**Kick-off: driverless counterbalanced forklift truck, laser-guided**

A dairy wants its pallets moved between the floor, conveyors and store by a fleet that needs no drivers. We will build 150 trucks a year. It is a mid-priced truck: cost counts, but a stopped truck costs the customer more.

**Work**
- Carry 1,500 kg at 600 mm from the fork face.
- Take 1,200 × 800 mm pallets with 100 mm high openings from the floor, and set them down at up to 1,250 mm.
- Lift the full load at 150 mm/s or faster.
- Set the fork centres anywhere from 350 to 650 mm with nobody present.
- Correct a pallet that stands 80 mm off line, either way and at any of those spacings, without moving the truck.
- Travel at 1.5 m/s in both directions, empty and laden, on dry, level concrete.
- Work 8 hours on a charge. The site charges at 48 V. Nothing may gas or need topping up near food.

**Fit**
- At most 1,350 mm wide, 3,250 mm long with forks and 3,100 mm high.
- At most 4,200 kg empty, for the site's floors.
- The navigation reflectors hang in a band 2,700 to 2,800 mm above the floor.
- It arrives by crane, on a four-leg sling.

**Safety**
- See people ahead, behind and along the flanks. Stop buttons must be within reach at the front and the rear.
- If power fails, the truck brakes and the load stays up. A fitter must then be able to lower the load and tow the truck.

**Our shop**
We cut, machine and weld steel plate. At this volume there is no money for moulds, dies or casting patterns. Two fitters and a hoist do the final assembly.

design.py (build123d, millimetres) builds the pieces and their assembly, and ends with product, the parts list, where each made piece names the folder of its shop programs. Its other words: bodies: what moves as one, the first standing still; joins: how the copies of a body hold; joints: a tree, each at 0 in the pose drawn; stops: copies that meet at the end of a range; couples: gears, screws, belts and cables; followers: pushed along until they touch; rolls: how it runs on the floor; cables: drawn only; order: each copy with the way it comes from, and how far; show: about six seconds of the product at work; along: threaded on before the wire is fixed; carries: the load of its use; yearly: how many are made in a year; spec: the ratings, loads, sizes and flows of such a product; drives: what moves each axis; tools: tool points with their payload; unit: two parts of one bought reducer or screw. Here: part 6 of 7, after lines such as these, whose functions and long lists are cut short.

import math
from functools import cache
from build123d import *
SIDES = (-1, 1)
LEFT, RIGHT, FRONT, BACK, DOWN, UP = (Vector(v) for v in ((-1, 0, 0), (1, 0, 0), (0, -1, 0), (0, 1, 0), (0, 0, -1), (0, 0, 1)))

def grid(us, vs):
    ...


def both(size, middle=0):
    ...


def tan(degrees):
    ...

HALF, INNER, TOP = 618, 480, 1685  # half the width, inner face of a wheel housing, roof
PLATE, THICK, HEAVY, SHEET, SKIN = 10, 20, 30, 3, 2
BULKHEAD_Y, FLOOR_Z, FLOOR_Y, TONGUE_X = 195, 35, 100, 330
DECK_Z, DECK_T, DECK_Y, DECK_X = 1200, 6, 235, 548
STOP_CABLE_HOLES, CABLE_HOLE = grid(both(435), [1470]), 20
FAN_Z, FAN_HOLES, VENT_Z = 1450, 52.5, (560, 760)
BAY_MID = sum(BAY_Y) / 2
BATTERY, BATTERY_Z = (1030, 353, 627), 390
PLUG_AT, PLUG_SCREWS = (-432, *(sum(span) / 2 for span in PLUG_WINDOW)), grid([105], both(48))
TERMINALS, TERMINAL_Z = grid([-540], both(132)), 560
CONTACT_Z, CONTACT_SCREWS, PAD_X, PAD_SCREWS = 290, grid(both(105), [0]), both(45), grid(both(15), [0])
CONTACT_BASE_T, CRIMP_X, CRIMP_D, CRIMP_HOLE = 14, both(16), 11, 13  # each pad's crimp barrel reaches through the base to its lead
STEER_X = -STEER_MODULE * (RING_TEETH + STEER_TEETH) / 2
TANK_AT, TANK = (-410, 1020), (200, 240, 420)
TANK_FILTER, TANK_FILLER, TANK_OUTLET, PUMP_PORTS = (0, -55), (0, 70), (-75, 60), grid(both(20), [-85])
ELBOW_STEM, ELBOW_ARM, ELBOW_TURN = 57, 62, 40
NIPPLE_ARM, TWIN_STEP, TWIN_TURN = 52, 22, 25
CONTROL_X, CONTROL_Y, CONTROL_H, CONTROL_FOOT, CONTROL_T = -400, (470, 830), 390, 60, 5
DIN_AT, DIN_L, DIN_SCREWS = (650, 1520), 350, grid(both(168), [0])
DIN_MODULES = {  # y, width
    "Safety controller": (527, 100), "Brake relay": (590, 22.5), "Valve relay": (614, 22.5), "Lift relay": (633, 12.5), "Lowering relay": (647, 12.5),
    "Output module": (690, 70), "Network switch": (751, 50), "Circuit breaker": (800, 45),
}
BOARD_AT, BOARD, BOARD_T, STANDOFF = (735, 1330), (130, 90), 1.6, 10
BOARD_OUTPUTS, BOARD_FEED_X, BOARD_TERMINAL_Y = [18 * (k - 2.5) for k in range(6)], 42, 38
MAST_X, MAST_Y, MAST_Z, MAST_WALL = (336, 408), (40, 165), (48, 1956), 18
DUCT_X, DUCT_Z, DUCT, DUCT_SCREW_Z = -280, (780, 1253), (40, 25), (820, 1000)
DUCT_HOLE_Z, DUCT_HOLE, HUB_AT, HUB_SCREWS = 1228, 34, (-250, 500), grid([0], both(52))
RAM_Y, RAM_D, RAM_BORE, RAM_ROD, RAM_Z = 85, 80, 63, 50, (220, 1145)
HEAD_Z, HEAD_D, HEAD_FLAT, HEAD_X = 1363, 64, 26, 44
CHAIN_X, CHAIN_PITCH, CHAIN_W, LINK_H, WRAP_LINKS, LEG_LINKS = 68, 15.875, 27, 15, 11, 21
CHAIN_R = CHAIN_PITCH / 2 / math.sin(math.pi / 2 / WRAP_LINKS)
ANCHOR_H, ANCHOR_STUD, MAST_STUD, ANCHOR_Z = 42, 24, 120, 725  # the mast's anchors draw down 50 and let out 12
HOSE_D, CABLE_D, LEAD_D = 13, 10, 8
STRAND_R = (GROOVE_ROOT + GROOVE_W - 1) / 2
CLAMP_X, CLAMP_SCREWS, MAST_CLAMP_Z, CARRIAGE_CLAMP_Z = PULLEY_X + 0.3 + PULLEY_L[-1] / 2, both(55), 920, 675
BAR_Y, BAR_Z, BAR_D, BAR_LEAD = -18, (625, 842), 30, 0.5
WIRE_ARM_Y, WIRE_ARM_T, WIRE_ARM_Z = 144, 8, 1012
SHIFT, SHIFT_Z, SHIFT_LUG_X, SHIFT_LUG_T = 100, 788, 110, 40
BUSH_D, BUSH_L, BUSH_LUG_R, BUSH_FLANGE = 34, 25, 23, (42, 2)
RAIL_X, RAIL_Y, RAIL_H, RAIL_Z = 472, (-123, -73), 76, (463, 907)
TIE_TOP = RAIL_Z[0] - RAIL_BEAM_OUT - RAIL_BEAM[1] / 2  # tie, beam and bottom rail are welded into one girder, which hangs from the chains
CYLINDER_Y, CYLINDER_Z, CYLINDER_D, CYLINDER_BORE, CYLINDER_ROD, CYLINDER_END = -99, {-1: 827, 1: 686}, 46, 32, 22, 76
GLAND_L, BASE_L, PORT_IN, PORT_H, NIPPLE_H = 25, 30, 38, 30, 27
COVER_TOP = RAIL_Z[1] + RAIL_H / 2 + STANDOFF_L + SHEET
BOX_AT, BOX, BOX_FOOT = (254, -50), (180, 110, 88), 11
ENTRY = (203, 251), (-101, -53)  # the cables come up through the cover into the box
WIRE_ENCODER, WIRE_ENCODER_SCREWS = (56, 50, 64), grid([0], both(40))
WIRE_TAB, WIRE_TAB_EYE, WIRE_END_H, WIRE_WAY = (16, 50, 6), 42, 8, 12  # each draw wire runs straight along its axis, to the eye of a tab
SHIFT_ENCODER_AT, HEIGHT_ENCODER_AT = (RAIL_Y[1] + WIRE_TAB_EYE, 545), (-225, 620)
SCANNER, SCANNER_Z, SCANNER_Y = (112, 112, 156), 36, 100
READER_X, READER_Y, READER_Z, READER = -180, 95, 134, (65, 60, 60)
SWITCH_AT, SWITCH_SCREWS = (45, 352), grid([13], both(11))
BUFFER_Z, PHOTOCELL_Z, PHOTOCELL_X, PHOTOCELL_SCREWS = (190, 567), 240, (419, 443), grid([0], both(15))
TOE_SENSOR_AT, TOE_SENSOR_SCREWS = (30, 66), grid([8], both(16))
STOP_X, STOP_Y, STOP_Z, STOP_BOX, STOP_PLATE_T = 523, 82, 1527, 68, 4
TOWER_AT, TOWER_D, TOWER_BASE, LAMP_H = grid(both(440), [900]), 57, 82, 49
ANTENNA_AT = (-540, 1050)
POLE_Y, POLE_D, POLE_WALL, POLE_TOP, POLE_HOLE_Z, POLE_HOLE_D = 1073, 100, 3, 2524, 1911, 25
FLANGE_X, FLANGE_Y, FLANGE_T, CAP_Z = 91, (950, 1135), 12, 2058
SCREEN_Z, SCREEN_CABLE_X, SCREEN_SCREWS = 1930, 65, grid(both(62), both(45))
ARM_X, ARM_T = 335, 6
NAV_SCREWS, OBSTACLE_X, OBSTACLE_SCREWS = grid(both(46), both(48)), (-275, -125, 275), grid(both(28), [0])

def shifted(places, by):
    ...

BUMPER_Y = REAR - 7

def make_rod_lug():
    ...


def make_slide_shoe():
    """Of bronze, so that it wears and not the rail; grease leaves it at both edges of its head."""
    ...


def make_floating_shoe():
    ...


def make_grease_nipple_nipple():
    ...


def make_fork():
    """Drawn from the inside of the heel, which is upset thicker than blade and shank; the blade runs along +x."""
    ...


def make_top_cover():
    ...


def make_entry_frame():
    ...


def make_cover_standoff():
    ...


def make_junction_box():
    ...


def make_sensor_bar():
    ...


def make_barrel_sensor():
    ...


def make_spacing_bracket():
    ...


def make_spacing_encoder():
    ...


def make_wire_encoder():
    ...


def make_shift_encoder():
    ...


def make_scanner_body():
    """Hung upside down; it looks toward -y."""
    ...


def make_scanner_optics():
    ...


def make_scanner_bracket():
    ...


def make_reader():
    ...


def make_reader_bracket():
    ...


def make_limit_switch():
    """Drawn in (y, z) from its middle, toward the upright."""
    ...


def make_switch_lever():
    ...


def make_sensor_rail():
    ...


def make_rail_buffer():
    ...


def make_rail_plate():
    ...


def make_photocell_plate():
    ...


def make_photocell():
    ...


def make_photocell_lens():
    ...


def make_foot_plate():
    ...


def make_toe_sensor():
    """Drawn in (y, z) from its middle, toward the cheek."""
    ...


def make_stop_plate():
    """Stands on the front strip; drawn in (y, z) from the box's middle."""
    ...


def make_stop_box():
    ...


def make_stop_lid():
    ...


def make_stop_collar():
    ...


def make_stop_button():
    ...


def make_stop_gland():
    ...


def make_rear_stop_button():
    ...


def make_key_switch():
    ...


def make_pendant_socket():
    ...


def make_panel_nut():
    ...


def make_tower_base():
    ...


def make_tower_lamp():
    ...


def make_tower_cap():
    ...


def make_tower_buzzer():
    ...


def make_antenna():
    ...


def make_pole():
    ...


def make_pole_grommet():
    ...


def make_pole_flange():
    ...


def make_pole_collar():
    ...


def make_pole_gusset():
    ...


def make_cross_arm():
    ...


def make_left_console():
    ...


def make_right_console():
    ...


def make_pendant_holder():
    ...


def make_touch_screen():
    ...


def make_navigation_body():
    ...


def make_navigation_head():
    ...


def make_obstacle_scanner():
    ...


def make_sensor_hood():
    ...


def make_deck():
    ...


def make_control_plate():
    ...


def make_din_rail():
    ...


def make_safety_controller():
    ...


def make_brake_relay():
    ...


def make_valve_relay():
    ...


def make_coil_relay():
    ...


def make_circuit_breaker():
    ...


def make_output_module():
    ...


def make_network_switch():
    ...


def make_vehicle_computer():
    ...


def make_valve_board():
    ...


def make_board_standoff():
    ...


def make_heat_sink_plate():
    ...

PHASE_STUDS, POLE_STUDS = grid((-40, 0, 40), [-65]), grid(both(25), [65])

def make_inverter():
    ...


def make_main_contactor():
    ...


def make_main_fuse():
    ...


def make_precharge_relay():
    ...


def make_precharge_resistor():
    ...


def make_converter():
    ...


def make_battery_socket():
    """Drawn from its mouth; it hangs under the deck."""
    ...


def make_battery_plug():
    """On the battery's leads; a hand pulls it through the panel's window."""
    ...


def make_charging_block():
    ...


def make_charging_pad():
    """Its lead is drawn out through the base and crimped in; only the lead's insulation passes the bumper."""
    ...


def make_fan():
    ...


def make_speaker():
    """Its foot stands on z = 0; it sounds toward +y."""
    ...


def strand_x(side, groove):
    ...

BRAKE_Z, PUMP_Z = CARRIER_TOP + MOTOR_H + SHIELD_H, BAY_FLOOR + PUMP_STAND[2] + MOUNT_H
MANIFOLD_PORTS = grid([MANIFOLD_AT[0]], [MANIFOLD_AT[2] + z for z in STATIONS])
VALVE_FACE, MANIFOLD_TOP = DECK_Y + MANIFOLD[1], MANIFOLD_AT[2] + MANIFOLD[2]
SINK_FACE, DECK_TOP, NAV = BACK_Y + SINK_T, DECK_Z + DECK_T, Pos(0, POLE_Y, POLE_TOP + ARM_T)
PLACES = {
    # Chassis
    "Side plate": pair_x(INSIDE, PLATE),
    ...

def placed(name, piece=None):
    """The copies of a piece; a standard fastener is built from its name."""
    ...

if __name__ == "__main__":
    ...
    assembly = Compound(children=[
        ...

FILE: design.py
        *placed("Rod lug", make_rod_lug()),  # Rod lug
        *placed("Slide shoe", make_slide_shoe()),  # Slide shoe
        *placed("Floating shoe", make_floating_shoe()),  # Floating shoe
        *placed("Grease nipple", make_grease_nipple_nipple()),  # Grease nipple
        *placed("Shoe screw"),  # Shoe screw
        *placed("Carrier top screw"),  # Carrier top screw
        *placed("Fork", make_fork()),  # Fork
        *placed("Fork screw"),  # Fork screw
        *placed("Top cover", make_top_cover()),  # Top cover
        *placed("Cover standoff", make_cover_standoff()),  # Cover standoff
        *placed("Top cover screw"),  # Top cover screw
        *placed("Entry frame", make_entry_frame()),  # Entry frame
        *placed("Junction box", make_junction_box()),  # Junction box
        *placed("Junction box screw"),  # Junction box screw
        *placed("Sensor bar", make_sensor_bar()),  # Sensor bar
        *placed("Sensor bar screw"),  # Sensor bar screw
        *placed("Barrel sensor", make_barrel_sensor()),  # Barrel sensor
        *placed("Spacing bracket", make_spacing_bracket()),  # Spacing bracket
        *placed("Spacing bracket screw"),  # Spacing bracket screw
        *placed("Spacing encoder", make_spacing_encoder()),  # Spacing encoder
        *placed("Sensor nut"),  # Sensor nut
        *placed("Shift encoder", make_shift_encoder()),  # Shift encoder
        *placed("Wire encoder", make_wire_encoder()),  # Wire encoder
        *placed("Wire encoder screw"),  # Wire encoder screw
        *placed("Scanner body", make_scanner_body()),  # Scanner body
        *placed("Scanner optics", make_scanner_optics()),  # Scanner optics
        *placed("Scanner bracket", make_scanner_bracket()),  # Scanner bracket
        *placed("Scanner bracket screw"),  # Scanner bracket screw
        *placed("Scanner screw"),  # Scanner screw
        *placed("Reader", make_reader()),  # Reader
        *placed("Reader bracket", make_reader_bracket()),  # Reader bracket
        *placed("Reader screw"),  # Reader screw
        *placed("Reader bracket screw"),  # Reader bracket screw
        *placed("Limit switch", make_limit_switch()),  # Limit switch
        *placed("Switch lever", make_switch_lever()),  # Switch lever
        *placed("Limit switch screw"),  # Limit switch screw
        *placed("Sensor rail", make_sensor_rail()),  # Sensor rail
        *placed("Sensor rail screw"),  # Sensor rail screw
        *placed("Rail buffer", make_rail_buffer()),  # Rail buffer
        *placed("Rail plate", make_rail_plate()),  # Rail plate
        *placed("Photocell plate", make_photocell_plate()),  # Photocell plate
        *placed("Photocell", make_photocell()),  # Photocell
        *placed("Photocell lens", make_photocell_lens()),  # Photocell lens
        *placed("Photocell screw"),  # Photocell screw
        *placed("Foot plate", make_foot_plate()),  # Foot plate
        *placed("Plate screw"),  # Plate screw
        *placed("Toe sensor", make_toe_sensor()),  # Toe sensor
        *placed("Toe sensor screw"),  # Toe sensor screw
        *placed("Stop plate", make_stop_plate()),  # Stop plate
        *placed("Stop box", make_stop_box()),  # Stop box
        *placed("Stop lid", make_stop_lid()),  # Stop lid
        *placed("Stop collar", make_stop_collar()),  # Stop collar
        *placed("Stop button", make_stop_button()),  # Stop button
        *placed("Stop gland", make_stop_gland()),  # Stop gland
        *placed("Stop screw"),  # Stop screw
        *placed("Rear stop button", make_rear_stop_button()),  # Rear stop button
        *placed("Key switch", make_key_switch()),  # Key switch
        *placed("Pendant socket", make_pendant_socket()),  # Pendant socket
        *placed("Panel nut", make_panel_nut()),  # Panel nut
        *placed("Tower base", make_tower_base()),  # Tower base
        *placed("Green lamp", make_tower_lamp()),  # Green lamp
        *placed("Amber lamp", make_tower_lamp()),  # Amber lamp
        *placed("Red lamp", make_tower_lamp()),  # Red lamp
        *placed("Tower buzzer", make_tower_buzzer()),  # Tower buzzer
        *placed("Tower cap", make_tower_cap()),  # Tower cap
        *placed("Antenna", make_antenna()),  # Antenna
        *placed("Roof nut"),  # Roof nut
        *placed("Pole", make_pole()),  # Pole
        *placed("Pole grommet", make_pole_grommet()),  # Pole grommet
        *placed("Pole flange", make_pole_flange()),  # Pole flange
        *placed("Pole collar", make_pole_collar()),  # Pole collar
        *placed("Pole gusset", make_pole_gusset()),  # Pole gusset
        *placed("Cross arm", make_cross_arm()),  # Cross arm
        *placed("Pole bolt"),  # Pole bolt
        *placed("Pole nut"),  # Pole nut
        *placed("Left console", make_left_console()),  # Left console
        *placed("Right console", make_right_console()),  # Right console
        *placed("Console screw"),  # Console screw
        *placed("Pendant holder", make_pendant_holder()),  # Pendant holder
        *placed("Holder screw"),  # Holder screw
        *placed("Holder nut"),  # Holder nut
        *placed("Touch screen", make_touch_screen()),  # Touch screen
        *placed("Screen screw"),  # Screen screw
        *placed("Navigation body", make_navigation_body()),  # Navigation body
        *placed("Navigation head", make_navigation_head()),  # Navigation head
        *placed("Navigation screw"),  # Navigation screw
        *placed("Obstacle scanner", make_obstacle_scanner()),  # Obstacle scanner
        *placed("Blue scanner", make_obstacle_scanner()),  # Blue scanner
        *placed("Sensor hood", make_sensor_hood()),  # Sensor hood
        *placed("Obstacle screw"),  # Obstacle screw
        *placed("Deck", make_deck()),  # Deck
        *placed("Deck screw"),  # Deck screw
        *placed("Control plate", make_control_plate()),  # Control plate
        *placed("Control plate screw"),  # Control plate screw
        *placed("DIN rail", make_din_rail()),  # DIN rail
        *placed("DIN rail screw"),  # DIN rail screw
        *placed("Safety controller", make_safety_controller()),  # Safety controller
        *placed("Brake relay", make_brake_relay()),  # Brake relay
        *placed("Valve relay", make_valve_relay()),  # Valve relay
        *placed("Lift relay", make_coil_relay()),  # Lift relay
        *placed("Lowering relay", make_coil_relay()),  # Lowering relay
        *placed("Output module", make_output_module()),  # Output module
        *placed("Network switch", make_network_switch()),  # Network switch
        *placed("Circuit breaker", make_circuit_breaker()),  # Circuit breaker
        *placed("Vehicle computer", make_vehicle_computer()),  # Vehicle computer
        *placed("Computer screw"),  # Computer screw
        *placed("Valve board", make_valve_board()),  # Valve board
        *placed("Board standoff", make_board_standoff()),  # Board standoff
        *placed("Board screw"),  # Board screw
        *placed("Heat sink plate", make_heat_sink_plate()),  # Heat sink plate
        *placed("Heat sink bolt"),  # Heat sink bolt
        *placed("Inverter", make_inverter()),  # Inverter
        *placed("Main contactor", make_main_contactor()),  # Main contactor
        *placed("Main fuse", make_main_fuse()),  # Main fuse
        *placed("Control fuse", make_main_fuse()),  # Control fuse
        *placed("Charging fuse", make_main_fuse()),  # Charging fuse
        *placed("Charging contactor", make_main_contactor()),  # Charging contactor
        *placed("Precharge relay", make_precharge_relay()),  # Precharge relay
        *placed("Precharge resistor", make_precharge_resistor()),  # Precharge resistor
        *placed("Converter", make_converter()),  # Converter
        *placed("Power screw"),  # Power screw
        *placed("Battery plug", make_battery_plug()),  # Battery plug
        *placed("Battery socket", make_battery_socket()),  # Battery socket
        *placed("Battery plug screw"),  # Battery plug screw
        *placed("Charging block", make_charging_block()),  # Charging block
        *placed("Charging pad", make_charging_pad()),  # Charging pad
        *placed("Charging pad screw"),  # Charging pad screw
        *placed("Charging screw"),  # Charging screw
        *placed("Fan", make_fan()),  # Fan
        *placed("Fan screw"),  # Fan screw
        *placed("Speaker", make_speaker()),  # Speaker
        *placed("Speaker screw"),  # Speaker screw
    ])


def every(*names):
    """The copies of these pieces; "Keeper-2" is one copy, and "Keeper-1:4" the first four."""
    copies = []
    for name in names:
        piece, _, numbers = name.partition("-")
        first, _, last = (numbers or f"1:{len(PLACES[piece])}").partition(":")
        copies += [f"{piece}-{k}" for k in range(int(first), int(last or first) + 1)]
    return copies


def joined(how, *pairs):
    """Each pair is two names; their copies are joined one to one, or many to one."""
    joins = []
    for a, b in pairs:
        these, those = every(a), every(b)
        joins += [[this, those[k * len(those) // len(these)], how] for k, this in enumerate(these)]
    return joins


def put(names, way, travel=2000, **more):
    return {"put": every(*names) if isinstance(names, tuple) else [names] if names[0] == "@" else every(names), "from": way, "travel": travel, **more}


def led(names, *path):
    return {"put": put(names, UP)["put"], "path": list(path)}


def sided(*names, way=1, travel=300):
    """The left half of the copies from the left, then the right half from the right."""
    halves = [every(name) for name in names]
    return [{"put": [copy for half in halves for copy in (half[: len(half) // 2] if side < 0 else half[len(half) // 2 :])], "from": RIGHT * side * way, "travel": travel} for side in SIDES]


def fit(*names, travel=80):
    """Screws, nuts and fittings go in along their own axes."""
    steps = []
    for name in names:
        ways = {}
        for copy in every(name):
            piece, _, number = copy.partition("-")
            ways.setdefault(tuple(round(v, 6) + 0 for v in Plane(PLACES[piece][int(number) - 1]).z_dir), []).append(copy)
        steps += [{"put": copies, "from": way, "travel": travel} for way, copies in ways.items()]
    return steps


def first(*names):
    return {"put": every(*names)}


def group(name, *steps):
    return {"group": name, "steps": list(steps)}


def front_wheel(k, side):
    near, far = (f"{2 * k - 1 + outer}" for outer in (0, 1))
    return [
        group(f"wheel {k}", first(f"Wheel hub-{k}"), put(f"Front tyre-{k}", RIGHT, 150), put((f"Wheel bearing inner-{near}", f"Wheel bearing outer-{near}"), LEFT * side, 60),
              put(f"Bearing spacer-{k}", RIGHT * side, 120), put((f"Wheel bearing inner-{far}", f"Wheel bearing outer-{far}"), RIGHT * side, 60)),
        put(f"@wheel {k}", DOWN, 300), put(f"Wheel shim-{near}:{far}", DOWN, 200), *fit(f"Front axle-{k}", travel=150),
    ]


def sheave(k, side):
    return [group(f"sheave {k}", first(f"Chain sheave-{k}"), put((f"Sheave bearing inner-{k}", f"Sheave bearing outer-{k}"), RIGHT * side, 50), put(f"Bore circlip-{k}", RIGHT * side, 20)), put(f"@sheave {k}", RIGHT * side, 200)]


def carrier(k, name, *more):
    return [group(f"carrier {k}", first(name), put(f"Rod lug-{k}", BACK, 60), *more), put(f"@carrier {k}", FRONT, 150)]


def shoe(k, side):
    return [group(f"shoe {k}", first(f"Slide shoe-{k}"), *fit(f"Grease nipple-{k}")), put(f"@shoe {k}", RIGHT * side, 400)]


def corner(k, name, side):
    return [group(f"corner {k}", first(name), *fit(f"Rear stop button-{k}", f"Panel nut-{k}")), put(f"@corner {k}", BACK + RIGHT * side, 300)]


def strip(k, side):
    return [
        group(f"strip {k}", first(f"Front strip-{k}"), put(f"Stop plate-{k}", FRONT, 100), put(tuple(f"Stop {part}-{k}" for part in ("box", "lid", "collar", "button")), RIGHT * side, 150), *fit(f"Stop screw-{2 * k - 1}:{2 * k}", f"Stop gland-{k}")),
        put(f"@strip {k}", FRONT + UP * 0.2, 400),
    ]


CHASSIS_WELDS = [
    ("Front bulkhead", "Floor plate"), ("Upper nut plate", "Front bulkhead"), ("Lower nut plate", "Front bulkhead"), ("Rear bulkhead", "Floor plate"), ("Inner cheek", "Floor plate"), ("Inner cheek", "Front bulkhead"),
    ("Inner cheek", "Rear bulkhead"), ("Sill", "Inner cheek"), ("Wheel box wall", "Inner cheek"), ("Strip tab", "Inner cheek"), ("Strip tab", "Side plate"), ("Sill", "Side plate"), ("Wheel box wall", "Side plate"),
    ("Side plate", "Upper nut plate"), ("Side plate", "Bay wall"), ("Side plate", "Rear bulkhead"), ("Side plate", "Drive plate"), ("Axle boss-1:2", "Inner cheek"), ("Axle boss-3:4", "Side plate"), ("Tip block", "Inner cheek"), ("Drive plate", "Rear bulkhead"),
    ("Drive rib", "Drive plate"), ("Drive rib", "Rear bulkhead"), ("Bumper", "Drive plate"), ("Left corner bracket", "Tip block-1"), ("Right corner bracket", "Tip block-2"), ("Battery rail-1", "Bay wall"),
    ("Battery rail-2", "Rear bulkhead"), ("Deck ledge-1", "Bay wall"), ("Deck ledge-2", "Rear bulkhead"), ("Roof ledge", "Side plate"), ("Rear post", "Drive plate"), ("Rear post", "Roof bar"),
    ("Crane socket", "Rear post"), ("Crane socket", "Roof bar"), ("Scanner guard", "Tip block"), ("Mast ledge", "Front bulkhead"), ("Mast ledge", "Floor plate"),
]
MAST_WELDS = [
    *((plate, upright) for plate in ("Upper cross plate", "Middle cross plate", "Lower cross plate", "Top tie") for upright in ("Left upright", "Right upright")),
    ("Ram foot", "Lower cross plate"), ("Ram yoke", "Middle cross plate"), ("Lifting lug-1", "Left upright"), ("Lifting lug-2", "Right upright"), ("Lifting lug", "Top tie"), ("Left hood", "Hood saddle"), ("Right hood", "Hood saddle"),
    ("Chain guard-1", "Left hood"), ("Chain guard-2", "Right hood"), ("Ram gusset", "Ram foot"), ("Ram gusset", "Lower cross plate"),
]
CARRIAGE_WELDS = [
    ("Carriage cheek", "Carriage web"), ("Carriage cheek", "Carriage tie"), ("Switch cam", "Carriage cheek"), ("Wire arm", "Carriage cheek-1"), ("Roller stub", "Carriage cheek"), ("Cover lug", "Top rail"),
    *(("Carriage cheek", bar) for bar in ("Top rail", "Bottom rail", "Rail beam-1", "Rail beam-2")), ("Rail beam-1", "Bottom rail"), ("Rail beam-2", "Top rail"), ("Carriage tie", "Rail beam-1"), ("Carriage tie", "Bottom rail"),
    *((piece, tie) for piece in ("Frame post", "Shift lug") for tie in ("Frame tie-1", "Frame tie-2")), ("Bush lug-1:2", "Frame tie"), ("Bush lug-3:4", "Frame tie"), ("Gear back plate", "Frame tie-1"),
    ("Wire tab-2", "Gear back plate"), ("Rod lug-1", "Left fork carrier"), ("Rod lug-2", "Right fork carrier"), ("Wire tab-1", "Rod lug-1"),
]
SMALL_WELDS = [("Pole", "Pole flange"), ("Pole collar", "Pole"), ("Pole gusset", "Pole flange"), ("Pole gusset", "Pole"), ("Cross arm", "Pole"), ("Stop plate", "Front strip")]

ORDER = [
    # The chassis is welded and painted
    first("Floor plate"), put("Front bulkhead", UP), put("Upper nut plate", BACK, 100), put("Lower nut plate", BACK, 100), put("Mast ledge", FRONT, 100), put("Rear bulkhead", UP), *sided("Inner cheek"), *sided("Axle boss-1:2", travel=40),
    *sided("Tip block"), *sided("Sill"), *sided("Wheel box wall"), *sided("Strip tab"), put("Bay wall", UP), put("Battery rail", UP), put("Deck ledge", UP), put("Drive plate", BACK, 800), put("Drive rib", BACK, 800),
    *sided("Side plate"), *sided("Axle boss-3:4", travel=40), put("Bumper", BACK, 600), put("Left corner bracket", DOWN, 250), put("Right corner bracket", DOWN, 250), put("Scanner guard", DOWN, 100), put("Rear post", BACK, 100), put("Crane socket", UP, 100), put("Roof bar", UP, 100), put("Roof ledge", UP, 100),
    # Ballast and wheels
    *(put(name, UP) for name in every("Ballast slab")), *fit("Ballast rod", "Ballast washer-1:2", "Ballast nut-1:2", travel=400), *front_wheel(1, -1), *front_wheel(2, 1), *fit("Axle screw"),
    *(put((f"Scanner body-{k}", f"Scanner optics-{k}"), BACK + RIGHT * side, 200) for k, side in enumerate(SIDES, 2)), *fit("Scanner screw-5:8", travel=30),
    *fit("Tail rod", travel=400), put("Tail spacer", DOWN, 400), *(put(name, DOWN, 400) for name in every("Tail slab")), *fit("Ballast washer-3:8", "Ballast nut-3:8"),
    *(led(name, UP * 40 + FRONT * 20 * side, LEFT * 1200) for name, side in zip(every("Battery track"), SIDES)), *fit("Track screw"),
    # The drive is built on its carrier
    group(
        "drive", first("Gearbox housing", "Gearbox input", "Gearbox countershaft", "Gearbox output"), put(("Drive wheel", "Drive tyre"), LEFT, 250), *fit("Wheel bolt"), put("Ring gear", UP, 80), *fit("Ring gear screw"),
        put(("Slewing inner ring", "Slewing outer ring"), UP, 80), *fit("Outer ring screw"), put("Slewing pilot", UP, 30), put("Drive carrier", UP, 60), *fit("Inner ring screw"),
        put(("Traction stator", "Traction end shield", "Traction rotor"), UP, 150), *fit("Motor screw"), put(("Brake magnet", "Brake disc"), UP, 100), *fit("Brake screw", "Traction encoder", "Traction encoder screw"),
        put(("Steering gearhead", "Steering motor", "Steering output"), UP, 500), *fit("Steering screw"), put("Steering pinion", DOWN, 60), *fit("Pinion washer", "Pinion screw", travel=40),
        put(("Steering encoder", "Encoder pinion"), UP, 200), *fit("Steering encoder screw"),
    ),
    # Pump, tank and power panel; the drive goes in and out through the rear door
    *fit("Floor grommet"), put("Pump stand", UP), *fit("Stand bolt", "Pump mount"), group("pump", first("Pump motor"), put("Gear pump", DOWN, 60), *fit("Pump flange screw", travel=150)), put("@pump", UP), *fit("Pump screw"), put(("Oil tank", "Return filter", "Filler cap"), UP), *fit("Tank washer", "Tank bolt"),
    led("Speaker-1", UP * 600, RIGHT * 60, UP * 900), led("Speaker-2", UP * 600, LEFT * 60, UP * 900), *fit("Speaker screw"),
    group("power panel", first("Heat sink plate"), *fit("Inverter", "Main contactor", "Main fuse", "Control fuse", "Charging fuse", "Charging contactor", "Precharge relay", "Precharge resistor", "Converter", "Power screw")), put("@power panel", UP, 900), *fit("Heat sink bolt"),
    *fit("Carrier dowel"), led("@drive", UP * 480, BACK * 750), led("Carrier bolt", UP * 450, BACK * 700),
    *fit("Charging block", "Charging screw", "Charging pad", "Charging pad screw"), put("Toe sensor", LEFT, 60), *fit("Toe sensor screw"),
    # The deck with its controls and valves
    group(
        "deck", first("Deck"), put("Control plate", UP, 60), *fit("Control plate screw", "DIN rail", "DIN rail screw"),
        *fit(*DIN_MODULES, "Vehicle computer", "Computer screw", "Board standoff", "Valve board", "Board screw"), put("Manifold bracket", UP, 60), *fit("Manifold foot screw"),
        group("valve block", first("Manifold"), *fit("Gallery plug", "Cross plug", "Cartridge valve", "Limiting valve", "Lift valve", "Lowering valve", "Pressure sensor", "Hose elbow-6:7")), put("@valve block", LEFT, 150), *fit("Manifold screw"),
    ),
    put("@deck", UP, 700), *fit("Deck screw"), led(("Battery socket", "Battery plug"), DOWN * 100, LEFT * 400), led("Battery plug screw", DOWN * 150, LEFT * 400), *(step for name in every("Hose elbow-1:5") for step in fit(name, travel=100)), *fit("Hose bar", "Hose bar screw", "Cable duct", "Duct screw", "Duct grommet", "Bulkhead grommet", "Line clamp-1", "Cable clamp-1", "Line clamp screw-1:4", "Sensor hub", "Sensor hub screw"),
    # The mast is built on a line of its own
    group(
        "mast", first("Lower cross plate"), put("Ram foot", FRONT, 100), put("Ram gusset", FRONT, 100), put("Left upright", FRONT, 100), put("Right upright", FRONT, 100), put("Middle cross plate", BACK, 100), put("Ram yoke", FRONT, 200),
        put("Upper cross plate", BACK, 100), put("Lifting lug", FRONT, 100), put("Top tie", BACK, 200), *fit("Tie screw", "End stop-1", "End stop-3", "End stop screw-1:2", "End stop screw-5:6"), put(("Ram barrel", "Ram rod"), UP),
        *fit("Ram elbow", "Ram screw", "Anchor nut-1:2"), *fit("Mast chain anchor", travel=150), *fit("Anchor nut-3:4", "Anchor lock nut"),
        *fit("Wire encoder", "Wire encoder screw-3:4"), put("Scanner bracket", FRONT, 200), *fit("Scanner bracket screw"), put(("Scanner body-1", "Scanner optics-1"), FRONT, 200), *fit("Scanner screw-1:4"),
        put(("Limit switch", "Switch lever"), LEFT, 60), *fit("Limit switch screw"),
        *fit("Sensor rail", "Sensor rail screw", "Rail buffer", "Rail plate", "Photocell plate", "Foot plate", "Plate screw"), put(("Photocell", "Photocell lens"), FRONT, 60), *fit("Photocell screw"),
        group(
            "head", first("Head shaft"), *sheave(1, -1), *sheave(2, 1), *fit("Sheave circlip", "Hose pulley", "Cable pulley", travel=150), *fit("Pulley washer", "Pulley screw"), put("Lift chain", UP, 450),
            group("hood", first("Hood saddle"), put("Left hood", LEFT, 50), put("Right hood", RIGHT, 50), put("Chain guard", DOWN, 30)), put("@hood", UP, 100), *fit("Saddle screw"),
        ),

        group(
            "carriage",
            group(
                "frame", first("Frame tie-1"), put("Frame post", FRONT, 50), put("Shift lug", UP, 50), put("Frame tie-2", UP, 100), put("Gear back plate", FRONT, 50), put("Bush lug", BACK, 50), put("Wire tab-2", BACK, 50), *fit("Guide bush", "Wire end-2", "Post screw", travel=30),
                led(("Spacing barrel-1", "Spacing rod-1"), LEFT * 55, FRONT * 100), led(("Spacing barrel-2", "Spacing rod-2"), RIGHT * 55, FRONT * 100), *fit("Cylinder nut-2:3"), *fit("Cylinder elbow-3:4", "Twin elbow", travel=15),
                *fit("Rack guide", "Pinion sleeve", "Spacing pinion"), put("Rack", FRONT, 80), *fit("Gear lid", "Gear lid screw", "Sleeve washer", "Sleeve screw"),
                put("Spacing bracket", LEFT, 80), *fit("Spacing bracket screw", travel=20), led("Spacing encoder", RIGHT * 12, FRONT * 60), *fit("Sensor nut-3"),
            ),
            first("Carriage tie"), *sided("Carriage cheek"), *sided("Roller stub"), put("Carriage web", FRONT, 100), put("Rail beam", FRONT, 100), put(("Top rail", "Bottom rail"), FRONT, 100), put("Cover lug", UP, 50), *sided("Switch cam"), put("Wire arm", RIGHT, 50),
            *sided("Roller ring"), *sided("Roller cover"), *fit("Carriage chain anchor", "Line clamp-2", "Cable clamp-2", "Line clamp screw-5:8", "Wear strip", "Wear strip screw"), *shoe(1, -1), *shoe(2, 1), *sided("Floating shoe", travel=400), *fit("Shoe stop"),
            led(("Shift barrel", "Shift rod"), RIGHT * 55, FRONT * 100), *fit("Cylinder nut-1"), *fit("Cylinder elbow-1:2", travel=15), *fit("Shift encoder", "Wire encoder screw-1:2"),
            put("@frame", FRONT, 200), put("Guide bar", RIGHT, 800), *fit("Keeper", "Keeper screw", "Shift rod screw", "Rack pad"),
            *carrier(1, "Left fork carrier", put("Wire tab-1", DOWN, 60), *fit("Wire end-1", "Carrier top screw", travel=30)), *carrier(2, "Right fork carrier"), *fit("Shoe screw", "Rack screw", "Rod screw"),
            put("Sensor bar", DOWN, 60), *fit("Sensor bar screw", "Barrel sensor"), *fit("Sensor nut-1:2", travel=20), *fit("Cover standoff"),
            group("top cover", first("Top cover"), put("Entry frame", UP, 20), put("Junction box", UP, 50), *fit("Junction box screw")), put("@top cover", UP, 150), *fit("Top cover screw"),
        ),
        put("@carriage", UP, 1700), put("@head", UP, 1000), *fit("Head screw", "End stop-2", "End stop-4", "End stop screw-3:4", "End stop screw-7:8"),
    ),
    led("@mast", UP * 40, FRONT * 600), *fit("Mast washer", "Mast bolt", travel=800), put("Reader bracket", FRONT, 300), *fit("Reader bracket screw"), put("Reader", FRONT, 300), *fit("Reader screw"), put("Fork", FRONT, 100), *fit("Fork screw"),
    # Roof, battery and covers
    group(
        "roof", first("Roof"), group("pole", first("Pole flange"), put("Pole", UP, 50), put("Pole gusset", FRONT, 100), put("Pole collar", UP, 500), put("Cross arm", UP, 50)), put("@pole", UP, 50), *fit("Pole bolt", "Pole nut"), *fit("Pole grommet", travel=20),
        put("Left console", LEFT, 150), put("Right console", RIGHT, 150), *fit("Console screw", "Touch screen", "Screen screw"), put("Pendant holder", RIGHT, 50), *fit("Holder screw", "Holder nut", travel=30), put(("Navigation body", "Navigation head"), UP, 50), led("Navigation screw-1:2", DOWN * 30, FRONT * 200), *fit("Navigation screw-3:4"),
        put(("Obstacle scanner", "Blue scanner", "Sensor hood"), DOWN, 50), *fit("Obstacle screw"), put(("Tower base", "Green lamp", "Amber lamp", "Red lamp", "Tower buzzer", "Tower cap"), UP, 50), put("Antenna", UP, 50), *fit("Roof nut"),
    ),
    put("@roof", UP, 400), *fit("Roof screw", "Socket plug"), led("Battery stop-2", UP * 40, RIGHT * 150), *fit("Battery stop screw-2", "Battery stop screw-4"), put("Battery", LEFT, 1200), led("Battery stop-1", UP * 40, LEFT * 150), *fit("Battery stop screw-1", "Battery stop screw-3", "Battery clamp nut", "Battery clamp screw"),
    put("Toe cover", FRONT, 300), *strip(1, -1), *strip(2, 1), *fit("Strip washer", "Strip screw"), *sided("Sill panel", "Battery panel", "Cabinet panel", travel=50),
    *corner(1, "Left corner cover", -1), *corner(2, "Right corner cover", 1), group("door", first("Rear door"), *fit("Fan", "Fan screw", "Key switch", "Pendant socket", "Panel nut-3:4")), put("@door", BACK, 100), *fit("Panel screw"),
]


def hinge(name, on, at, axis, **more):
    return {"name": name, "type": "hinge", "on": on, "moves": name, "at": at, "axis": axis, **more}


def slide(name, on, moves, at, axis, span):
    return {"name": name, "type": "slide", "on": on, "moves": moves, "at": at, "axis": axis, "range": span}


def hoisted(lift):
    """The carriage at that height, with the turns that the chains and lines give their sheaves."""
    radii = {"left sheave": CHAIN_R, "right sheave": CHAIN_R, "hose pulley": STRAND_R, "cable pulley": STRAND_R}
    return {"lift": lift, **{name: -math.degrees(lift / 2 / radius) for name, radius in radii.items()}}


def cable(d, finish, *route):
    """Straight from corner to corner, with bends of three diameters or of a corner's fourth number; a name says which body carries the corners after it."""
    body, corners = "chassis", []
    for item in route:
        if isinstance(item, str):
            body = item
        else:
            corners.append((body, Vector(tuple(item)[:3]), (*item, 3.1 * d)[3]))
    ways = [(b[1] - a[1]).normalized() for a, b in zip(corners, corners[1:])]
    through = []
    for (body, corner, bend), before, after in zip(corners, ways[:1] + ways, ways + ways[-1:]):
        reach = bend * tan(before.get_angle(after) / 2)
        for point, way in ((corner - before * reach, before), (corner + after * reach, after)):
            through += [[body, point, way]] if not through or (point - through[-1][1]).length > 0.5 else []
    return {"d": d, "finish": finish, "through": through}


def tip(copy, *point):
    """A point of a piece, where that copy stands."""
    piece, _, number = copy.partition("-")
    return (PLACES[piece][int(number) - 1] * Pos(*point)).position


def ferrule(copy, height=NIPPLE_H, arm=NIPPLE_ARM, beyond=42):
    """The mouth of an elbow, and the first corner of its hose."""
    return tip(copy, arm, 0, height), tip(copy, arm + beyond, 0, height)


def over_head(side, groove):
    """Up through the clamp on the bulkhead, over a pulley, and down toward the carriage."""
    x, (front, back) = strand_x(side, groove), both(STRAND_R, RAM_Y)
    return (x, back, MAST_CLAMP_Z), "ram", (x, back, HEAD_Z + STRAND_R, STRAND_R), (x, front, HEAD_Z + STRAND_R, STRAND_R), "carriage"


def from_valve(station, drop):
    """Out through the window, and down behind the mast side by side."""
    mouth, corner = ferrule(f"Hose elbow-{station + 1}", ELBOW_STEM, ELBOW_ARM, 24 + 5 * station)
    x, y = 220 + 18 * station, corner.Y
    return mouth, (*corner, 40), (corner.X - 4 + 8 * station, y, 1195, 60), (x, y, 1085, 120), (x, y, drop)


def carriage_hose(station, groove, *rest):
    x, drop = strand_x(-1, groove), 820 - 18 * station
    return cable(HOSE_D, RUBBER, *from_valve(station, drop), (x + 100, DECK_Y - ELBOW_STEM, drop), (x, RAM_Y + STRAND_R, drop), *over_head(-1, groove), *rest)


def under_clamp(side, groove, z):
    return (strand_x(side, groove), RAM_Y - STRAND_R, CARRIAGE_CLAMP_Z), (strand_x(side, groove), RAM_Y - STRAND_R, z)


def from_module(name, slot, z, x=None):
    """Down from a terminal of a module on the rail, to the height at which the lead goes on."""
    middle, width = DIN_MODULES[name]
    y = middle - width / 2 + 5 + 7 * slot
    return (x or LANE_X, y, DIN_AT[1] - 40), (x or LANE_X, y, z)


def rear_lead(name, slot, level, turn, *rest, d=6, finish=None, x=None):
    """From a module through the left window into the drive bay, where it turns at y = turn."""
    z = 1222 + 7 * level
    return cable(d, finish or RUBBER, *from_module(name, slot, z, x), (x or LANE_X, turn, z), *rest)


def jumper(x, start, end, rise, finish):
    """Over the tops of the modules on the rail, from one y to another."""
    return cable(5, finish, (x, start, MODULE_TOP), (x, start, MODULE_TOP + rise), (x, end, MODULE_TOP + rise), (x, end, MODULE_TOP))


def battery_lead(side, finish, d=16, inboard=0):
    """Hangs in a loop, so that the plug can be pulled."""
    (x, y), plug_y = shifted(TERMINALS, (inboard, 0))[side > 0], PLUG_AT[1] + 22 * side
    return cable(d, finish, (x, BAY_MID + y, BATTERY_Z + TERMINAL_Z), (x, BAY_MID + y, 820), (x, plug_y, 820), (x, plug_y, PLUG_AT[2] - 23))


def mast_lead(slot, dx, *rest):
    """From the safety controller through the duct on the bulkhead."""
    x, y, z = DUCT_X + dx, BULKHEAD_Y - DUCT[1] / 2, DUCT_HOLE_Z - 3
    return cable(7, RUBBER, *from_module("Safety controller", slot, 1440 + dx), (LANE_X, 300 + dx, 1440 + dx), (x, 300 + dx, 1440 + dx), (x, 300 + dx, z), (x, y, z), (x, y, DUCT_Z[0] - 10), (x, MAST_Y[1] - 8, DUCT_Z[0] - 60), *rest)


def junction_cable(groove, finish):
    """From the output module to the box on the carriage."""
    x, out, rise = strand_x(1, groove), 184 + 12 * groove, 273 - 11 * groove
    start = *from_module("Output module", groove, 1240 + 11 * groove), (LANE_X - 50, 560, 1240 + 11 * groove), (LANE_X - 50, 440 - 11 * groove, 1240 + 11 * groove), (out, 440 - 11 * groove, 1240 + 11 * groove)
    window = (out, 330, 1300), (out, MAST_Y[1] - 5, 1300), (out + 40, MAST_Y[1] - 5, 1000), (out + 40, MAST_Y[1] - 5, 860 - 12 * groove), (x, RAM_Y + STRAND_R, 860 - 12 * groove)
    low, entry_x = 560 + 12 * groove, ENTRY[0][1] - 7 - 11 * groove
    to_box = (rise, BEHIND_LUGS, low), (rise, BEHIND_LUGS, 1000), (entry_x, ENTRY[1][1] - 8, 1000), (entry_x, ENTRY[1][1] - 8, BOX_FLOOR)
    return cable(CABLE_D, finish, *start, *window, *over_head(1, groove), *under_clamp(1, groove, low), *to_box)


def coil_leads(k, relay=None):
    """From the valve board to a coil, through the contacts of its own safety relay if it has one."""
    (x, z), y, lane, floor = MANIFOLD_PORTS[k], BOARD_AT[0] + BOARD_OUTPUTS[k], CONTROL_X - 20 - 6 * k, DECK_TOP + 7
    board, to_coil = (CONTROL_X - 20, y, BOARD_AT[1] - BOARD_TERMINAL_Y), ((lane, 385 - 6 * k, floor), (210 + 6 * k, 385 - 6 * k, floor), (210 + 6 * k, 350, z), (x - 16.5, 350, z))
    if not relay:
        return [cable(5, RUBBER, board, (CONTROL_X - 20, y, floor), (lane, 640, floor), *to_coil)]
    at, level, terminal = DIN_MODULES[relay][0], 1226 + 8 * k, DIN_AT[1] - 55
    return [cable(5, RUBBER, board, (CONTROL_X - 20, y, level), (CONTROL_X - 64, y, level), (CONTROL_X - 64, at, level), (CONTROL_X - 64, at, terminal)), cable(5, RUBBER, (lane, at, terminal), (lane, at, floor), *to_coil)]


def stud(copy, place, height, d=16):
    """Where a lead's lug lies on a stud."""
    return tip(copy, *place, height + d / 2)


def hub_lead(socket, *rest):
    x, z = shifted(grid(both(14), (-28, 0, 28)), HUB_AT)[socket]
    return cable(5, RUBBER, (x, BULKHEAD_Y - 30, z), (x, BULKHEAD_Y - 65, z), *rest)


def chain_run(x):
    """From the anchor on the mast, over the sheave, to the anchor on the carriage."""
    front, back = both(CHAIN_R, RAM_Y)
    arch = ((x, y, HEAD_Z + CHAIN_R, CHAIN_R) for y in (back, front))
    return cable(LINK_H - 1, "blackened steel", (x, back, ANCHOR_Z + ANCHOR_H), "ram", *arch, "carriage", (x, front, TIE_TOP + ANCHOR_H))


RUBBER, RED, ORANGE, GREEN, PALE = "black rubber", "red plastic", "orange plastic", "#3c9a44 plastic", "#b8b8b4 plastic"
LANE_X, INNER_LANE_X, SHIFT_PORT_Z = CONTROL_X - 90, CONTROL_X - 78, SHIFT_Z - PORT_H - NIPPLE_H
PLUS, MINUS = ([stud(f"Inverter-{k}", place, 76) for k in (1, 2, 3)] for place in POLE_STUDS[::-1])
PHASES = [[stud(f"Inverter-{k}", place, 76) for place in PHASE_STUDS[::-1]] for k in (1, 2, 3)]
SIGNAL_PLUGS = [tip(f"Inverter-{k}", -42, 0, 76) for k in (1, 2, 3)]
BMS_PLUG = SIGNAL_PLUGS[0] + LEFT * 12
FUSE_IN, FUSE_OUT = (stud("Main fuse-1", (0, y), 50) for y in both(30))
SWITCH_OUT, SWITCH_IN = (stud("Main contactor-1", (x, 0), 96) for x in both(15))
CONTROL_IN, CONTROL_OUT, CHARGE_IN, CHARGE_OUT = (stud(fuse, (0, y), 50, d) for fuse, d in (("Control fuse-1", 6), ("Charging fuse-1", 10)) for y in both(30))
DOCK_OUT, DOCK_IN = (stud("Charging contactor-1", (x, 0), 96) for x in both(15))
PRECHARGE_IN, PRECHARGE_OUT, RESISTOR_IN, RESISTOR_OUT = (stud(copy, (0, y), height, 6) for copy, half, height in (("Precharge relay-1", -16, 54), ("Precharge resistor-1", -34, 36)) for y in both(half))
BEHIND_LUGS, WINDOW_Y = BAR_Y + BUSH_LUG_R + 9, RAIL_Y[1] + THICK / 2  # lanes on the carriage, and between the shift frame's ties
PLUG_Z, BOX_FLOOR, MODULE_TOP = PLUG_AT[2], COVER_TOP + BOX_FOOT + 3, DIN_AT[1] + 40
OIL_IN, OIL_OUT = (ferrule(f"Hose elbow-{k}", ELBOW_STEM, ELBOW_ARM, 70) for k in (6, 7))
PUMP_PORT = [tip("Gear pump-1", -52, *place) for place in PUMP_PORTS]

# Rails, all:
#   48 V, 300 A: battery - plug - main fuse - main contactor - three inverters, on 70 mm2; the circuit is isolated from the chassis.
#   Precharge, 5 A for a moment: control fuse - precharge relay - 10 ohm - the main contactor's output. After key-on and each reset it fills the inverters' 30 mF
#     (39 J); the contactor closes once they report 95 % of the battery's volts, after 0.9 s, and stays open if that takes over 3 s. The relay then opens.
#   Key line, 48 V, 1.5 A: control fuse - key switch - the key inputs of the three inverters, which feed their logic alone.
#   Charging, 150 A: main fuse - charging fuse - charging contactor - pads, on 35 mm2; the pads are dead until the truck is docked.
#   24 V, 20 A: control fuse - key switch - converter - circuit breaker. Its branches: safety controller and its sensors 4 A, brake relay 3 A, valve relay 6 A,
#     output module and its loads 4 A, network switch and the pole's sensors 4 A, computer 2 A, fan 1 A.
# Drivers and inputs:
#   Traction motor, 220 A peak: inverter 2, three 35 mm2 leads; one output of its encoder goes to that inverter, the other to the safety controller.
#   Brake, 1.7 A: the brake relay breaks the coil's own loop against a varistor, with no freewheel diode, so the brake closes in about 50 ms.
#   Pump motor, 150 A: inverter 3, three 35 mm2 leads. Steering motor, 35 A peak, and its encoder: inverter 1, a cable each.
#   Six valve coils, 0.8 A each: valve board, fed through the valve relay and pulsed by the output module. The leads of the lift and lowering coils also pass
#     the lift relay and the lowering relay, so that the safety controller bars either move alone. With all coils off, the poppets of the lift
#     and lowering valves hold the ram, and their own check valves the small cylinders. Inverters, modules and the battery's BMS share a CAN bus.
#   Four stop buttons, three safety scanners, pendant socket: safety controller, which drops the contactor, the inverters' torque and all five relays.
#   Traction and steering encoders: safety controller, which picks the scanners' fields by speed and direction, and allows 1 m/s when laden and forks first.
#   Pressure sensor: safety controller. 1500 kg takes 114 bar at rest, 123 while lifting and 129 while starting; the rated 21 kN takes 145. Overload is over 130 bar
#     for 1 s with truck and lift at rest (1650 kg with the seals' friction), or over 150 bar for 0.5 s in motion: it opens the lift relay and stops travel.
#     Under 10 bar (slack chains) it opens the lowering relay and stops travel.
#   Height encoder, limit switch, toe sensor: sensor hub, one cable up the duct. Shift encoder and pallet sensors: junction box, four cables over the head.
#   No safety function rests on the three draw wires: nothing that shifts can reach a toe, and steel stops end every travel.
#   Spacing encoder, signal towers, speakers: output module. Coils of contactors and relays: safety controller. Navigation and obstacle scanners, screen, antenna, computer: network switch.
CABLES = [
    # Chains and draw wires
    *(chain_run(x) for middle in both(CHAIN_X) for x in both(6, middle)),
    cable(1, "steel", tip("Wire encoder-1", 0, WIRE_ENCODER[2] / 2, MAST_Y[1] - WIRE_ARM_Y), "carriage", (HEIGHT_ENCODER_AT[0], WIRE_ARM_Y, WIRE_ARM_Z)),
    cable(1, "steel", "carriage", tip("Shift encoder-1", 0, 0, -THICK), "shift frame", tip("Wire end-2", 0, 0, WIRE_END_H)),
    cable(1, "steel", "shift frame", tip("Spacing encoder-1", 0, 0, 28), "left fork", tip("Wire end-1", 0, 0, WIRE_END_H)),
    # Oil: tank, pump, valves, cylinders and back
    cable(26, RUBBER, tip("Oil tank-1", TANK[0] / 2 + 20, *TANK_OUTLET), (60, 945, 500), PUMP_PORT[0] + LEFT * 160, PUMP_PORT[0]),
    cable(16, RUBBER, PUMP_PORT[1], PUMP_PORT[1] + LEFT * 73, (290, 1150, 600), (290, 1150, 1270), (420, 1000, 1270), (420, 700, 1270), (OIL_IN[1].X, 560, OIL_IN[1].Z), *OIL_IN[::-1]),
    cable(16, RUBBER, *OIL_OUT, (460, 700, 1300), (460, 905, 1300), (380, 905, 882), (-200, 880, 882), (-280, 965, 882), tip("Return filter-1", 70, 0, 22)),
    cable(16, RUBBER, *from_valve(4, 800), (262, 130, 730), (262, 130, 560), *ferrule("Ram elbow-1", arm=ELBOW_ARM, beyond=110)[::-1]),
    *(carriage_hose(station, groove, (strand_x(-1, groove), RAM_Y - STRAND_R, SHIFT_PORT_Z, 39), ferrule(f"Cylinder elbow-{k}")[0]) for station, groove, k in ((0, 1, 2), (3, 4, 1))),
    carriage_hose(1, 2, *under_clamp(-1, 2, 525), (-70, 6, 525), (-8, 6, 525), (-8, 6, 715), "shift frame", (178, 6, 715), (178, WINDOW_Y, 715), (178, CYLINDER_Y, 770), ferrule("Twin elbow-1")[0]),
    carriage_hose(2, 3, *under_clamp(-1, 3, 590), (-250, BEHIND_LUGS, 590), (-250, BEHIND_LUGS, 708), (-212, -22, 708), "shift frame", (-110, WINDOW_Y, 708), *ferrule("Twin elbow-2", NIPPLE_H + TWIN_STEP, beyond=32)[::-1]),
    cable(11, RUBBER, "shift frame", *ferrule("Twin elbow-1", NIPPLE_H + TWIN_STEP), (150, -86, 722), (100, -84, 722), (50, WINDOW_Y, 690), (-50, WINDOW_Y, 690), (-140, CYLINDER_Y, 743), ferrule("Cylinder elbow-4")[0]),
    cable(11, RUBBER, "shift frame", *ferrule("Twin elbow-2", beyond=15), (-110, -80, 716), (-205, -76, 716), (-205, WINDOW_Y, 786), (-150, WINDOW_Y, 786), *ferrule("Cylinder elbow-3", beyond=25)[::-1]),
    # 48 V
    *(battery_lead(side, finish) for side, finish in zip(SIDES, (RED, RUBBER))),
    cable(16, RED, (-350, PLUG_AT[1] + 42, PLUG_Z), (-350, 730, PLUG_Z), (-425, 810, 1135), (-425, FUSE_IN.Y, 1135), (-330, FUSE_IN.Y, FUSE_IN.Z), FUSE_IN),
    cable(16, RUBBER, (-380, PLUG_AT[1] + 42, PLUG_Z), (-380, 725, PLUG_Z), (-470, 810, 1135), (-470, 975, 1135), (-230, 975, 1135), MINUS[0]),
    cable(16, RED, FUSE_OUT, (-190, FUSE_OUT.Y, FUSE_OUT.Z), (-140, SWITCH_IN.Y, SWITCH_IN.Z), SWITCH_IN),
    cable(16, RED, SWITCH_OUT, (SWITCH_OUT.X, SWITCH_OUT.Y, 1230), PLUS[1]),
    *(cable(14, finish, a, (a + b) / 2 + BACK * 12 + UP * rise, b) for studs, finish, rise in ((PLUS, RED, 75), (MINUS, RUBBER, -45)) for a, b in zip(studs, studs[1:])),
    *(cable(12, finish, (crimp, BUMPER_Y, CONTACT_Z), (crimp, 1440 - x, CONTACT_Z), (x, 1440 - x, 385), (-370 + x, 1430 - x, 385), (-440 + x, 1240 - x, 385), (-440 + x, 1240 - x, 1000), (end.X, 1010, end.Z), end) for crimp, x, finish, end in zip(CRIMP_X, both(8), (RED, RUBBER), (DOCK_OUT, MINUS[0]))),
    cable(12, RED, FUSE_OUT, CHARGE_IN),
    cable(12, RED, CHARGE_OUT, (-190, CHARGE_OUT.Y, CHARGE_OUT.Z), (-140, DOCK_IN.Y, DOCK_IN.Z), DOCK_IN),
    cable(8, RED, FUSE_OUT, (CONTROL_IN.X, FUSE_OUT.Y, 1400), CONTROL_IN),
    cable(8, RED, CONTROL_OUT, (CONTROL_OUT.X, CONTROL_OUT.Y, 1590), (CONTROL_OUT.X, 1300, 1590), tip("Key switch-1", 5, 0, -110), tip("Key switch-1", 5, 0, -40)),
    cable(8, RED, tip("Key switch-1", -5, 0, -40), tip("Key switch-1", -5, 0, -110), (150, 1000, 1420), (150, 890, 1420), (150, 890, 1358)),
    cable(6, RED, CONTROL_OUT, (-260, CONTROL_OUT.Y, 1570), (PRECHARGE_IN.X, PRECHARGE_IN.Y, 1570), PRECHARGE_IN),
    cable(6, RED, PRECHARGE_OUT, (45, PRECHARGE_OUT.Y, PRECHARGE_OUT.Z), (45, PRECHARGE_OUT.Y, RESISTOR_IN.Z), RESISTOR_IN),
    cable(6, RED, RESISTOR_OUT, (RESISTOR_OUT.X, RESISTOR_OUT.Y, 1410), (SWITCH_OUT.X, SWITCH_OUT.Y, 1380), SWITCH_OUT),
    cable(5, RED, tip("Key switch-1", -5, 0, -40), tip("Key switch-1", -5, 0, -130), SIGNAL_PLUGS[2] + BACK * 130 + UP * 60, SIGNAL_PLUGS[2] + BACK * 60, SIGNAL_PLUGS[2]),
    *(cable(5, RED, a + RIGHT * 12, a + RIGHT * 12 + BACK * 40, b + LEFT * 12 + BACK * 40, b + LEFT * 12) for a, b in zip(SIGNAL_PLUGS, SIGNAL_PLUGS[1:])),
    cable(8, RUBBER, MINUS[2], (MINUS[2].X, MINUS[2].Y, 1170), (MINUS[2].X, 890, 1210), (MINUS[2].X, 890, 1242)),
    *(cable(12, ORANGE, at, at + DOWN * 50, (at.X * 0.7, 1000, 645), tip("Traction stator-1", at.X * 0.7, -128, 175)) for at in PHASES[1]),
    *(cable(12, ORANGE, at, at + DOWN * 40, (at.X, 1030 + 0.7 * (200 - at.X), PUMP_Z + 202), tip("Pump motor-1", -105, 0.7 * (200 - at.X), 202)) for at in PHASES[2]),
    cable(12, ORANGE, PHASES[0][1], PHASES[0][1] + DOWN * 50, (-205, 1050, 682), tip("Steering motor-1", -10, -62, 212)),
    # Encoders and bus in the drive bay
    cable(6, GREEN, SIGNAL_PLUGS[0], SIGNAL_PLUGS[0] + BACK * 40, (-183, 1080, 682), tip("Steering motor-1", 12, -62, 212)),
    cable(6, GREEN, SIGNAL_PLUGS[1], SIGNAL_PLUGS[1] + BACK * 60, (0, 1110, 830), tip("Traction encoder-1", 0, -26, 16)),
    *(cable(6, PALE, a + UP * 8, a + UP * 8 + BACK * 50, b + UP * 8 + BACK * 50, b + UP * 8) for a, b in zip(SIGNAL_PLUGS, SIGNAL_PLUGS[1:])),
    # The BMS's twisted pair, through the connector's pilot contacts to the bus
    battery_lead(1, PALE, 6, 16),
    cable(6, PALE, (-325, PLUG_AT[1] + 42, PLUG_Z), (-325, 730, PLUG_Z), (-400, 810, PLUG_Z), (-400, 880, PLUG_Z), (-400, BMS_PLUG.Y + 40, BMS_PLUG.Z), BMS_PLUG + BACK * 40, BMS_PLUG),
    # From the modules to the rear
    *(rear_lead("Safety controller", 4 + k, k, turn, (x, turn, 1222 + 7 * k), (x, turn, 700), (x, 1240, 500), (x, 1240, 260), (at.X, at.Y, 260), at) for k, (x, turn, at) in enumerate(((-452, 1255, tip("Scanner body-2", 0, 0, SCANNER[2])), (452, 1248, tip("Scanner body-3", 0, 0, SCANNER[2]))))),
    rear_lead("Safety controller", 6, 2, 1000, (SIGNAL_PLUGS[0].X, 1000, 1236), SIGNAL_PLUGS[0] + DOWN * 8 + BACK * 62, SIGNAL_PLUGS[0] + DOWN * 8, finish=PALE),
    rear_lead("Safety controller", 7, 3, 940, (-160, 940, 1243), (-118, 920, 1270)),
    rear_lead("Safety controller", 10, 16, 975, (-170, 975, 1440), (-118, 920, 1460)),
    rear_lead("Safety controller", 11, 15, 985, (-60, 985, 1410), (-30, 890, 1410), tip("Precharge relay-1", 18, -15, 25), x=INNER_LANE_X),
    rear_lead("Circuit breaker", 0, 4, 990, (120, 990, 1250), (120, 917, 1290), finish=RED),
    *(rear_lead("Output module", 4 + k, 5 + k, 1170, (side * 545, 1170 + k, 1222 + 7 * (5 + k)), (side * 545, 1060, 640), tip(f"Speaker-{k + 1}", 0, -40, 87), d=5) for k, side in enumerate(SIDES)),
    rear_lead("Circuit breaker", 2, 7, 1250, (36, 1380, FAN_Z - 54), tip("Fan-1", 36, -54, 36), d=5),
    rear_lead("Brake relay", 1, 0, 1100, (-130, 1100, 1222), (-130, 1200, 790), tip("Brake magnet-1", -74, 0, 30), x=INNER_LANE_X),
    rear_lead("Safety controller", 2, 1, 1110, (-30, 1110, 1229), (-30, 1130, 831), tip("Traction encoder-1", -10, -24, 16), finish=GREEN, x=INNER_LANE_X),
    rear_lead("Safety controller", 3, 2, 1200, (-STEER_X, 1200, 1236), tip("Steering encoder-1", 0, 0, 66), finish=GREEN, x=INNER_LANE_X),
    *(rear_lead("Safety controller", 8 + k, 3 + k, 1180 + 30 * k, tip(copy, 0, 0, -110), tip(copy, 0, 0, -40), x=INNER_LANE_X) for k, copy in enumerate(every("Rear stop button", "Pendant socket"))),
    *(rear_lead("Output module", 7 + k, 8 + k, 930 + 50 * k, (x, 930 + 50 * k, 1480), (x, y, 1560), (x, y, TOP + 10)) for k, (x, y) in enumerate(TOWER_AT)),
    rear_lead("Network switch", 0, 10, 1000, (*ANTENNA_AT, 1400), (*ANTENNA_AT, TOP + 10), d=5),
    rear_lead("Network switch", 1, 11, POLE_Y, (0, POLE_Y, 1299), (0, POLE_Y, POLE_TOP + ARM_T + 32), finish=GREEN),
    *(rear_lead("Network switch", 2 + k, 12 + k, POLE_Y + dy, (dx, POLE_Y + dy, 1306 + 7 * k), (dx, POLE_Y + dy, POLE_TOP + 22), (x, POLE_Y + dy, POLE_TOP + 22), (x, POLE_Y + dy, POLE_TOP), d=5) for k, (x, dx, dy) in enumerate(zip(OBSTACLE_X, (-8, -8, 8), (-8, 8, 8)))),
    rear_lead("Network switch", 5, 15, POLE_Y - 15, (8, POLE_Y - 15, 1327), (8, POLE_Y - 15, POLE_HOLE_Z - 40), (0, POLE_Y - 15, POLE_HOLE_Z), (0, POLE_Y - 85, POLE_HOLE_Z), (SCREEN_CABLE_X, POLE_Y - 85, SCREEN_Z), (SCREEN_CABLE_X, FLANGE_Y[1] + SHEET, SCREEN_Z), finish=GREEN),
    # 24 V from the breaker to each module and the computer; bus, and the relays' coils
    *(jumper(LANE_X, 783 + 6 * k, DIN_MODULES[name][0], 20 + 6 * k, RED) for k, name in enumerate(("Network switch", "Output module", "Valve relay", "Brake relay", "Safety controller"))),
    *(jumper(INNER_LANE_X, 556 - 7 * k, DIN_MODULES[name][0], 20 + 6 * k, PALE) for k, name in enumerate(list(DIN_MODULES)[1:-1])),
    cable(6, RED, (LANE_X, 815, MODULE_TOP), (LANE_X, 815, 1620), (LANE_X - 50, 815, 1620), (LANE_X - 50, 583, 1620), (LANE_X - 50, 583, 1350), (CONTROL_X - 50, 583, 1350)),
    cable(6, GREEN, tip("Network switch-1", 0, 40, 85), tip("Network switch-1", 0, 80, 85), (LANE_X - 40, 555, 1600), (LANE_X - 40, 555, 1380), tip("Vehicle computer-1", 0, 50, 50)),
    cable(6, "#50545c plastic", (345, 985, TOP), (360, 950, TOP + 36, 60), (400, 640, TOP + 45, 400), (430, 300, TOP + 3)),  # the loop that lies on the roof
    # The valve board
    *(cable(6, finish, *from_module(name, slot, z), (CONTROL_X - 18, y, z), (CONTROL_X - 18, y, BOARD_AT[1] + BOARD_TERMINAL_Y)) for name, slot, finish, y, z in (("Output module", 9, PALE, BOARD_AT[0] - BOARD_FEED_X, 1410), ("Valve relay", 1, RED, BOARD_AT[0] + BOARD_FEED_X, 1430))),
    *(lead for k, relay in enumerate([None] * 4 + ["Lift relay", "Lowering relay"]) for lead in coil_leads(k, relay)),
    cable(5, RUBBER, tip("Pressure sensor-1", 0, 0, 62), tip("Pressure sensor-1", 0, 0, 130), (LANE_X, 420, MANIFOLD_TOP + 130), (LANE_X, 520, MANIFOLD_TOP + 130), (LANE_X, 520, MODULE_TOP)),
    # Stop buttons, and the sensors on the mast
    *(cable(6, RUBBER, (side * (STOP_X - 8), STOP_Y, STOP_Z), (x, STOP_Y, STOP_Z), (x, 150, z), (x, 260, z), (x, 300, 1610), (LANE_X + 7 * side, 400, 1610), (LANE_X + 7 * side, 505, 1610), (LANE_X + 7 * side, 505, MODULE_TOP)) for side, (x, z) in zip(SIDES, STOP_CABLE_HOLES)),
    mast_lead(0, -6, (DUCT_X - 10, MAST_Y[1] - 8, 400), (-90, 140, 300), (-90, 140, 170), (-SCANNER[0] / 2, 140, 170)),
    mast_lead(1, 6, (DUCT_X + 10, MAST_Y[1] - 8, 590), (HUB_AT[0] - 14, 140, 560), (HUB_AT[0] - 14, 140, HUB_AT[1] + 28), (HUB_AT[0] - 14, BULKHEAD_Y - 30, HUB_AT[1] + 28)),
    *(cable(7, RUBBER, tip("Reader-1", x, 0, 42), (*tip("Reader-1", x, 0, rise), 24), (-92 - 5 * k, READER_Y - 8 * k, READER_Z + rise, 22), (-80 - 5 * k, READER_Y - 8 * k, 180 - 8 * k, 22), (-SCANNER[0] / 2, READER_Y - 8 * k, 180 - 8 * k)) for k, (x, rise) in enumerate(((20, 105), (45, 88)))),  # they go on in the scanner's loom
    hub_lead(5, tip("Wire encoder-1", -17, -WIRE_ENCODER[2] / 2, 30)),
    hub_lead(0, (-320, 182, 440), (-422, 182, 440), (-422, 110, SWITCH_AT[1]), (-422, SWITCH_AT[0] + 22, SWITCH_AT[1])),
    *(hub_lead(socket, (-180, 176 + 6 * k, 450 + 6 * k), (x, 176 + 6 * k, 450 + 6 * k), (x, 17, 400), tip(f"Photocell-{k + 1}", 0, 47, 10)) for k, (socket, x) in enumerate(zip((1, 3), PHOTOCELL_X))),
    hub_lead(2, (-290, 130, 435), (-180, 188, 435), (468, 188, 435), (468, 110, TOE_SENSOR_AT[1]), (468, TOE_SENSOR_AT[0] + 24, TOE_SENSOR_AT[1])),
    # Over the head to the carriage
    *(junction_cable(groove, finish) for groove, finish in enumerate((RUBBER, RUBBER, PALE, GREEN))),
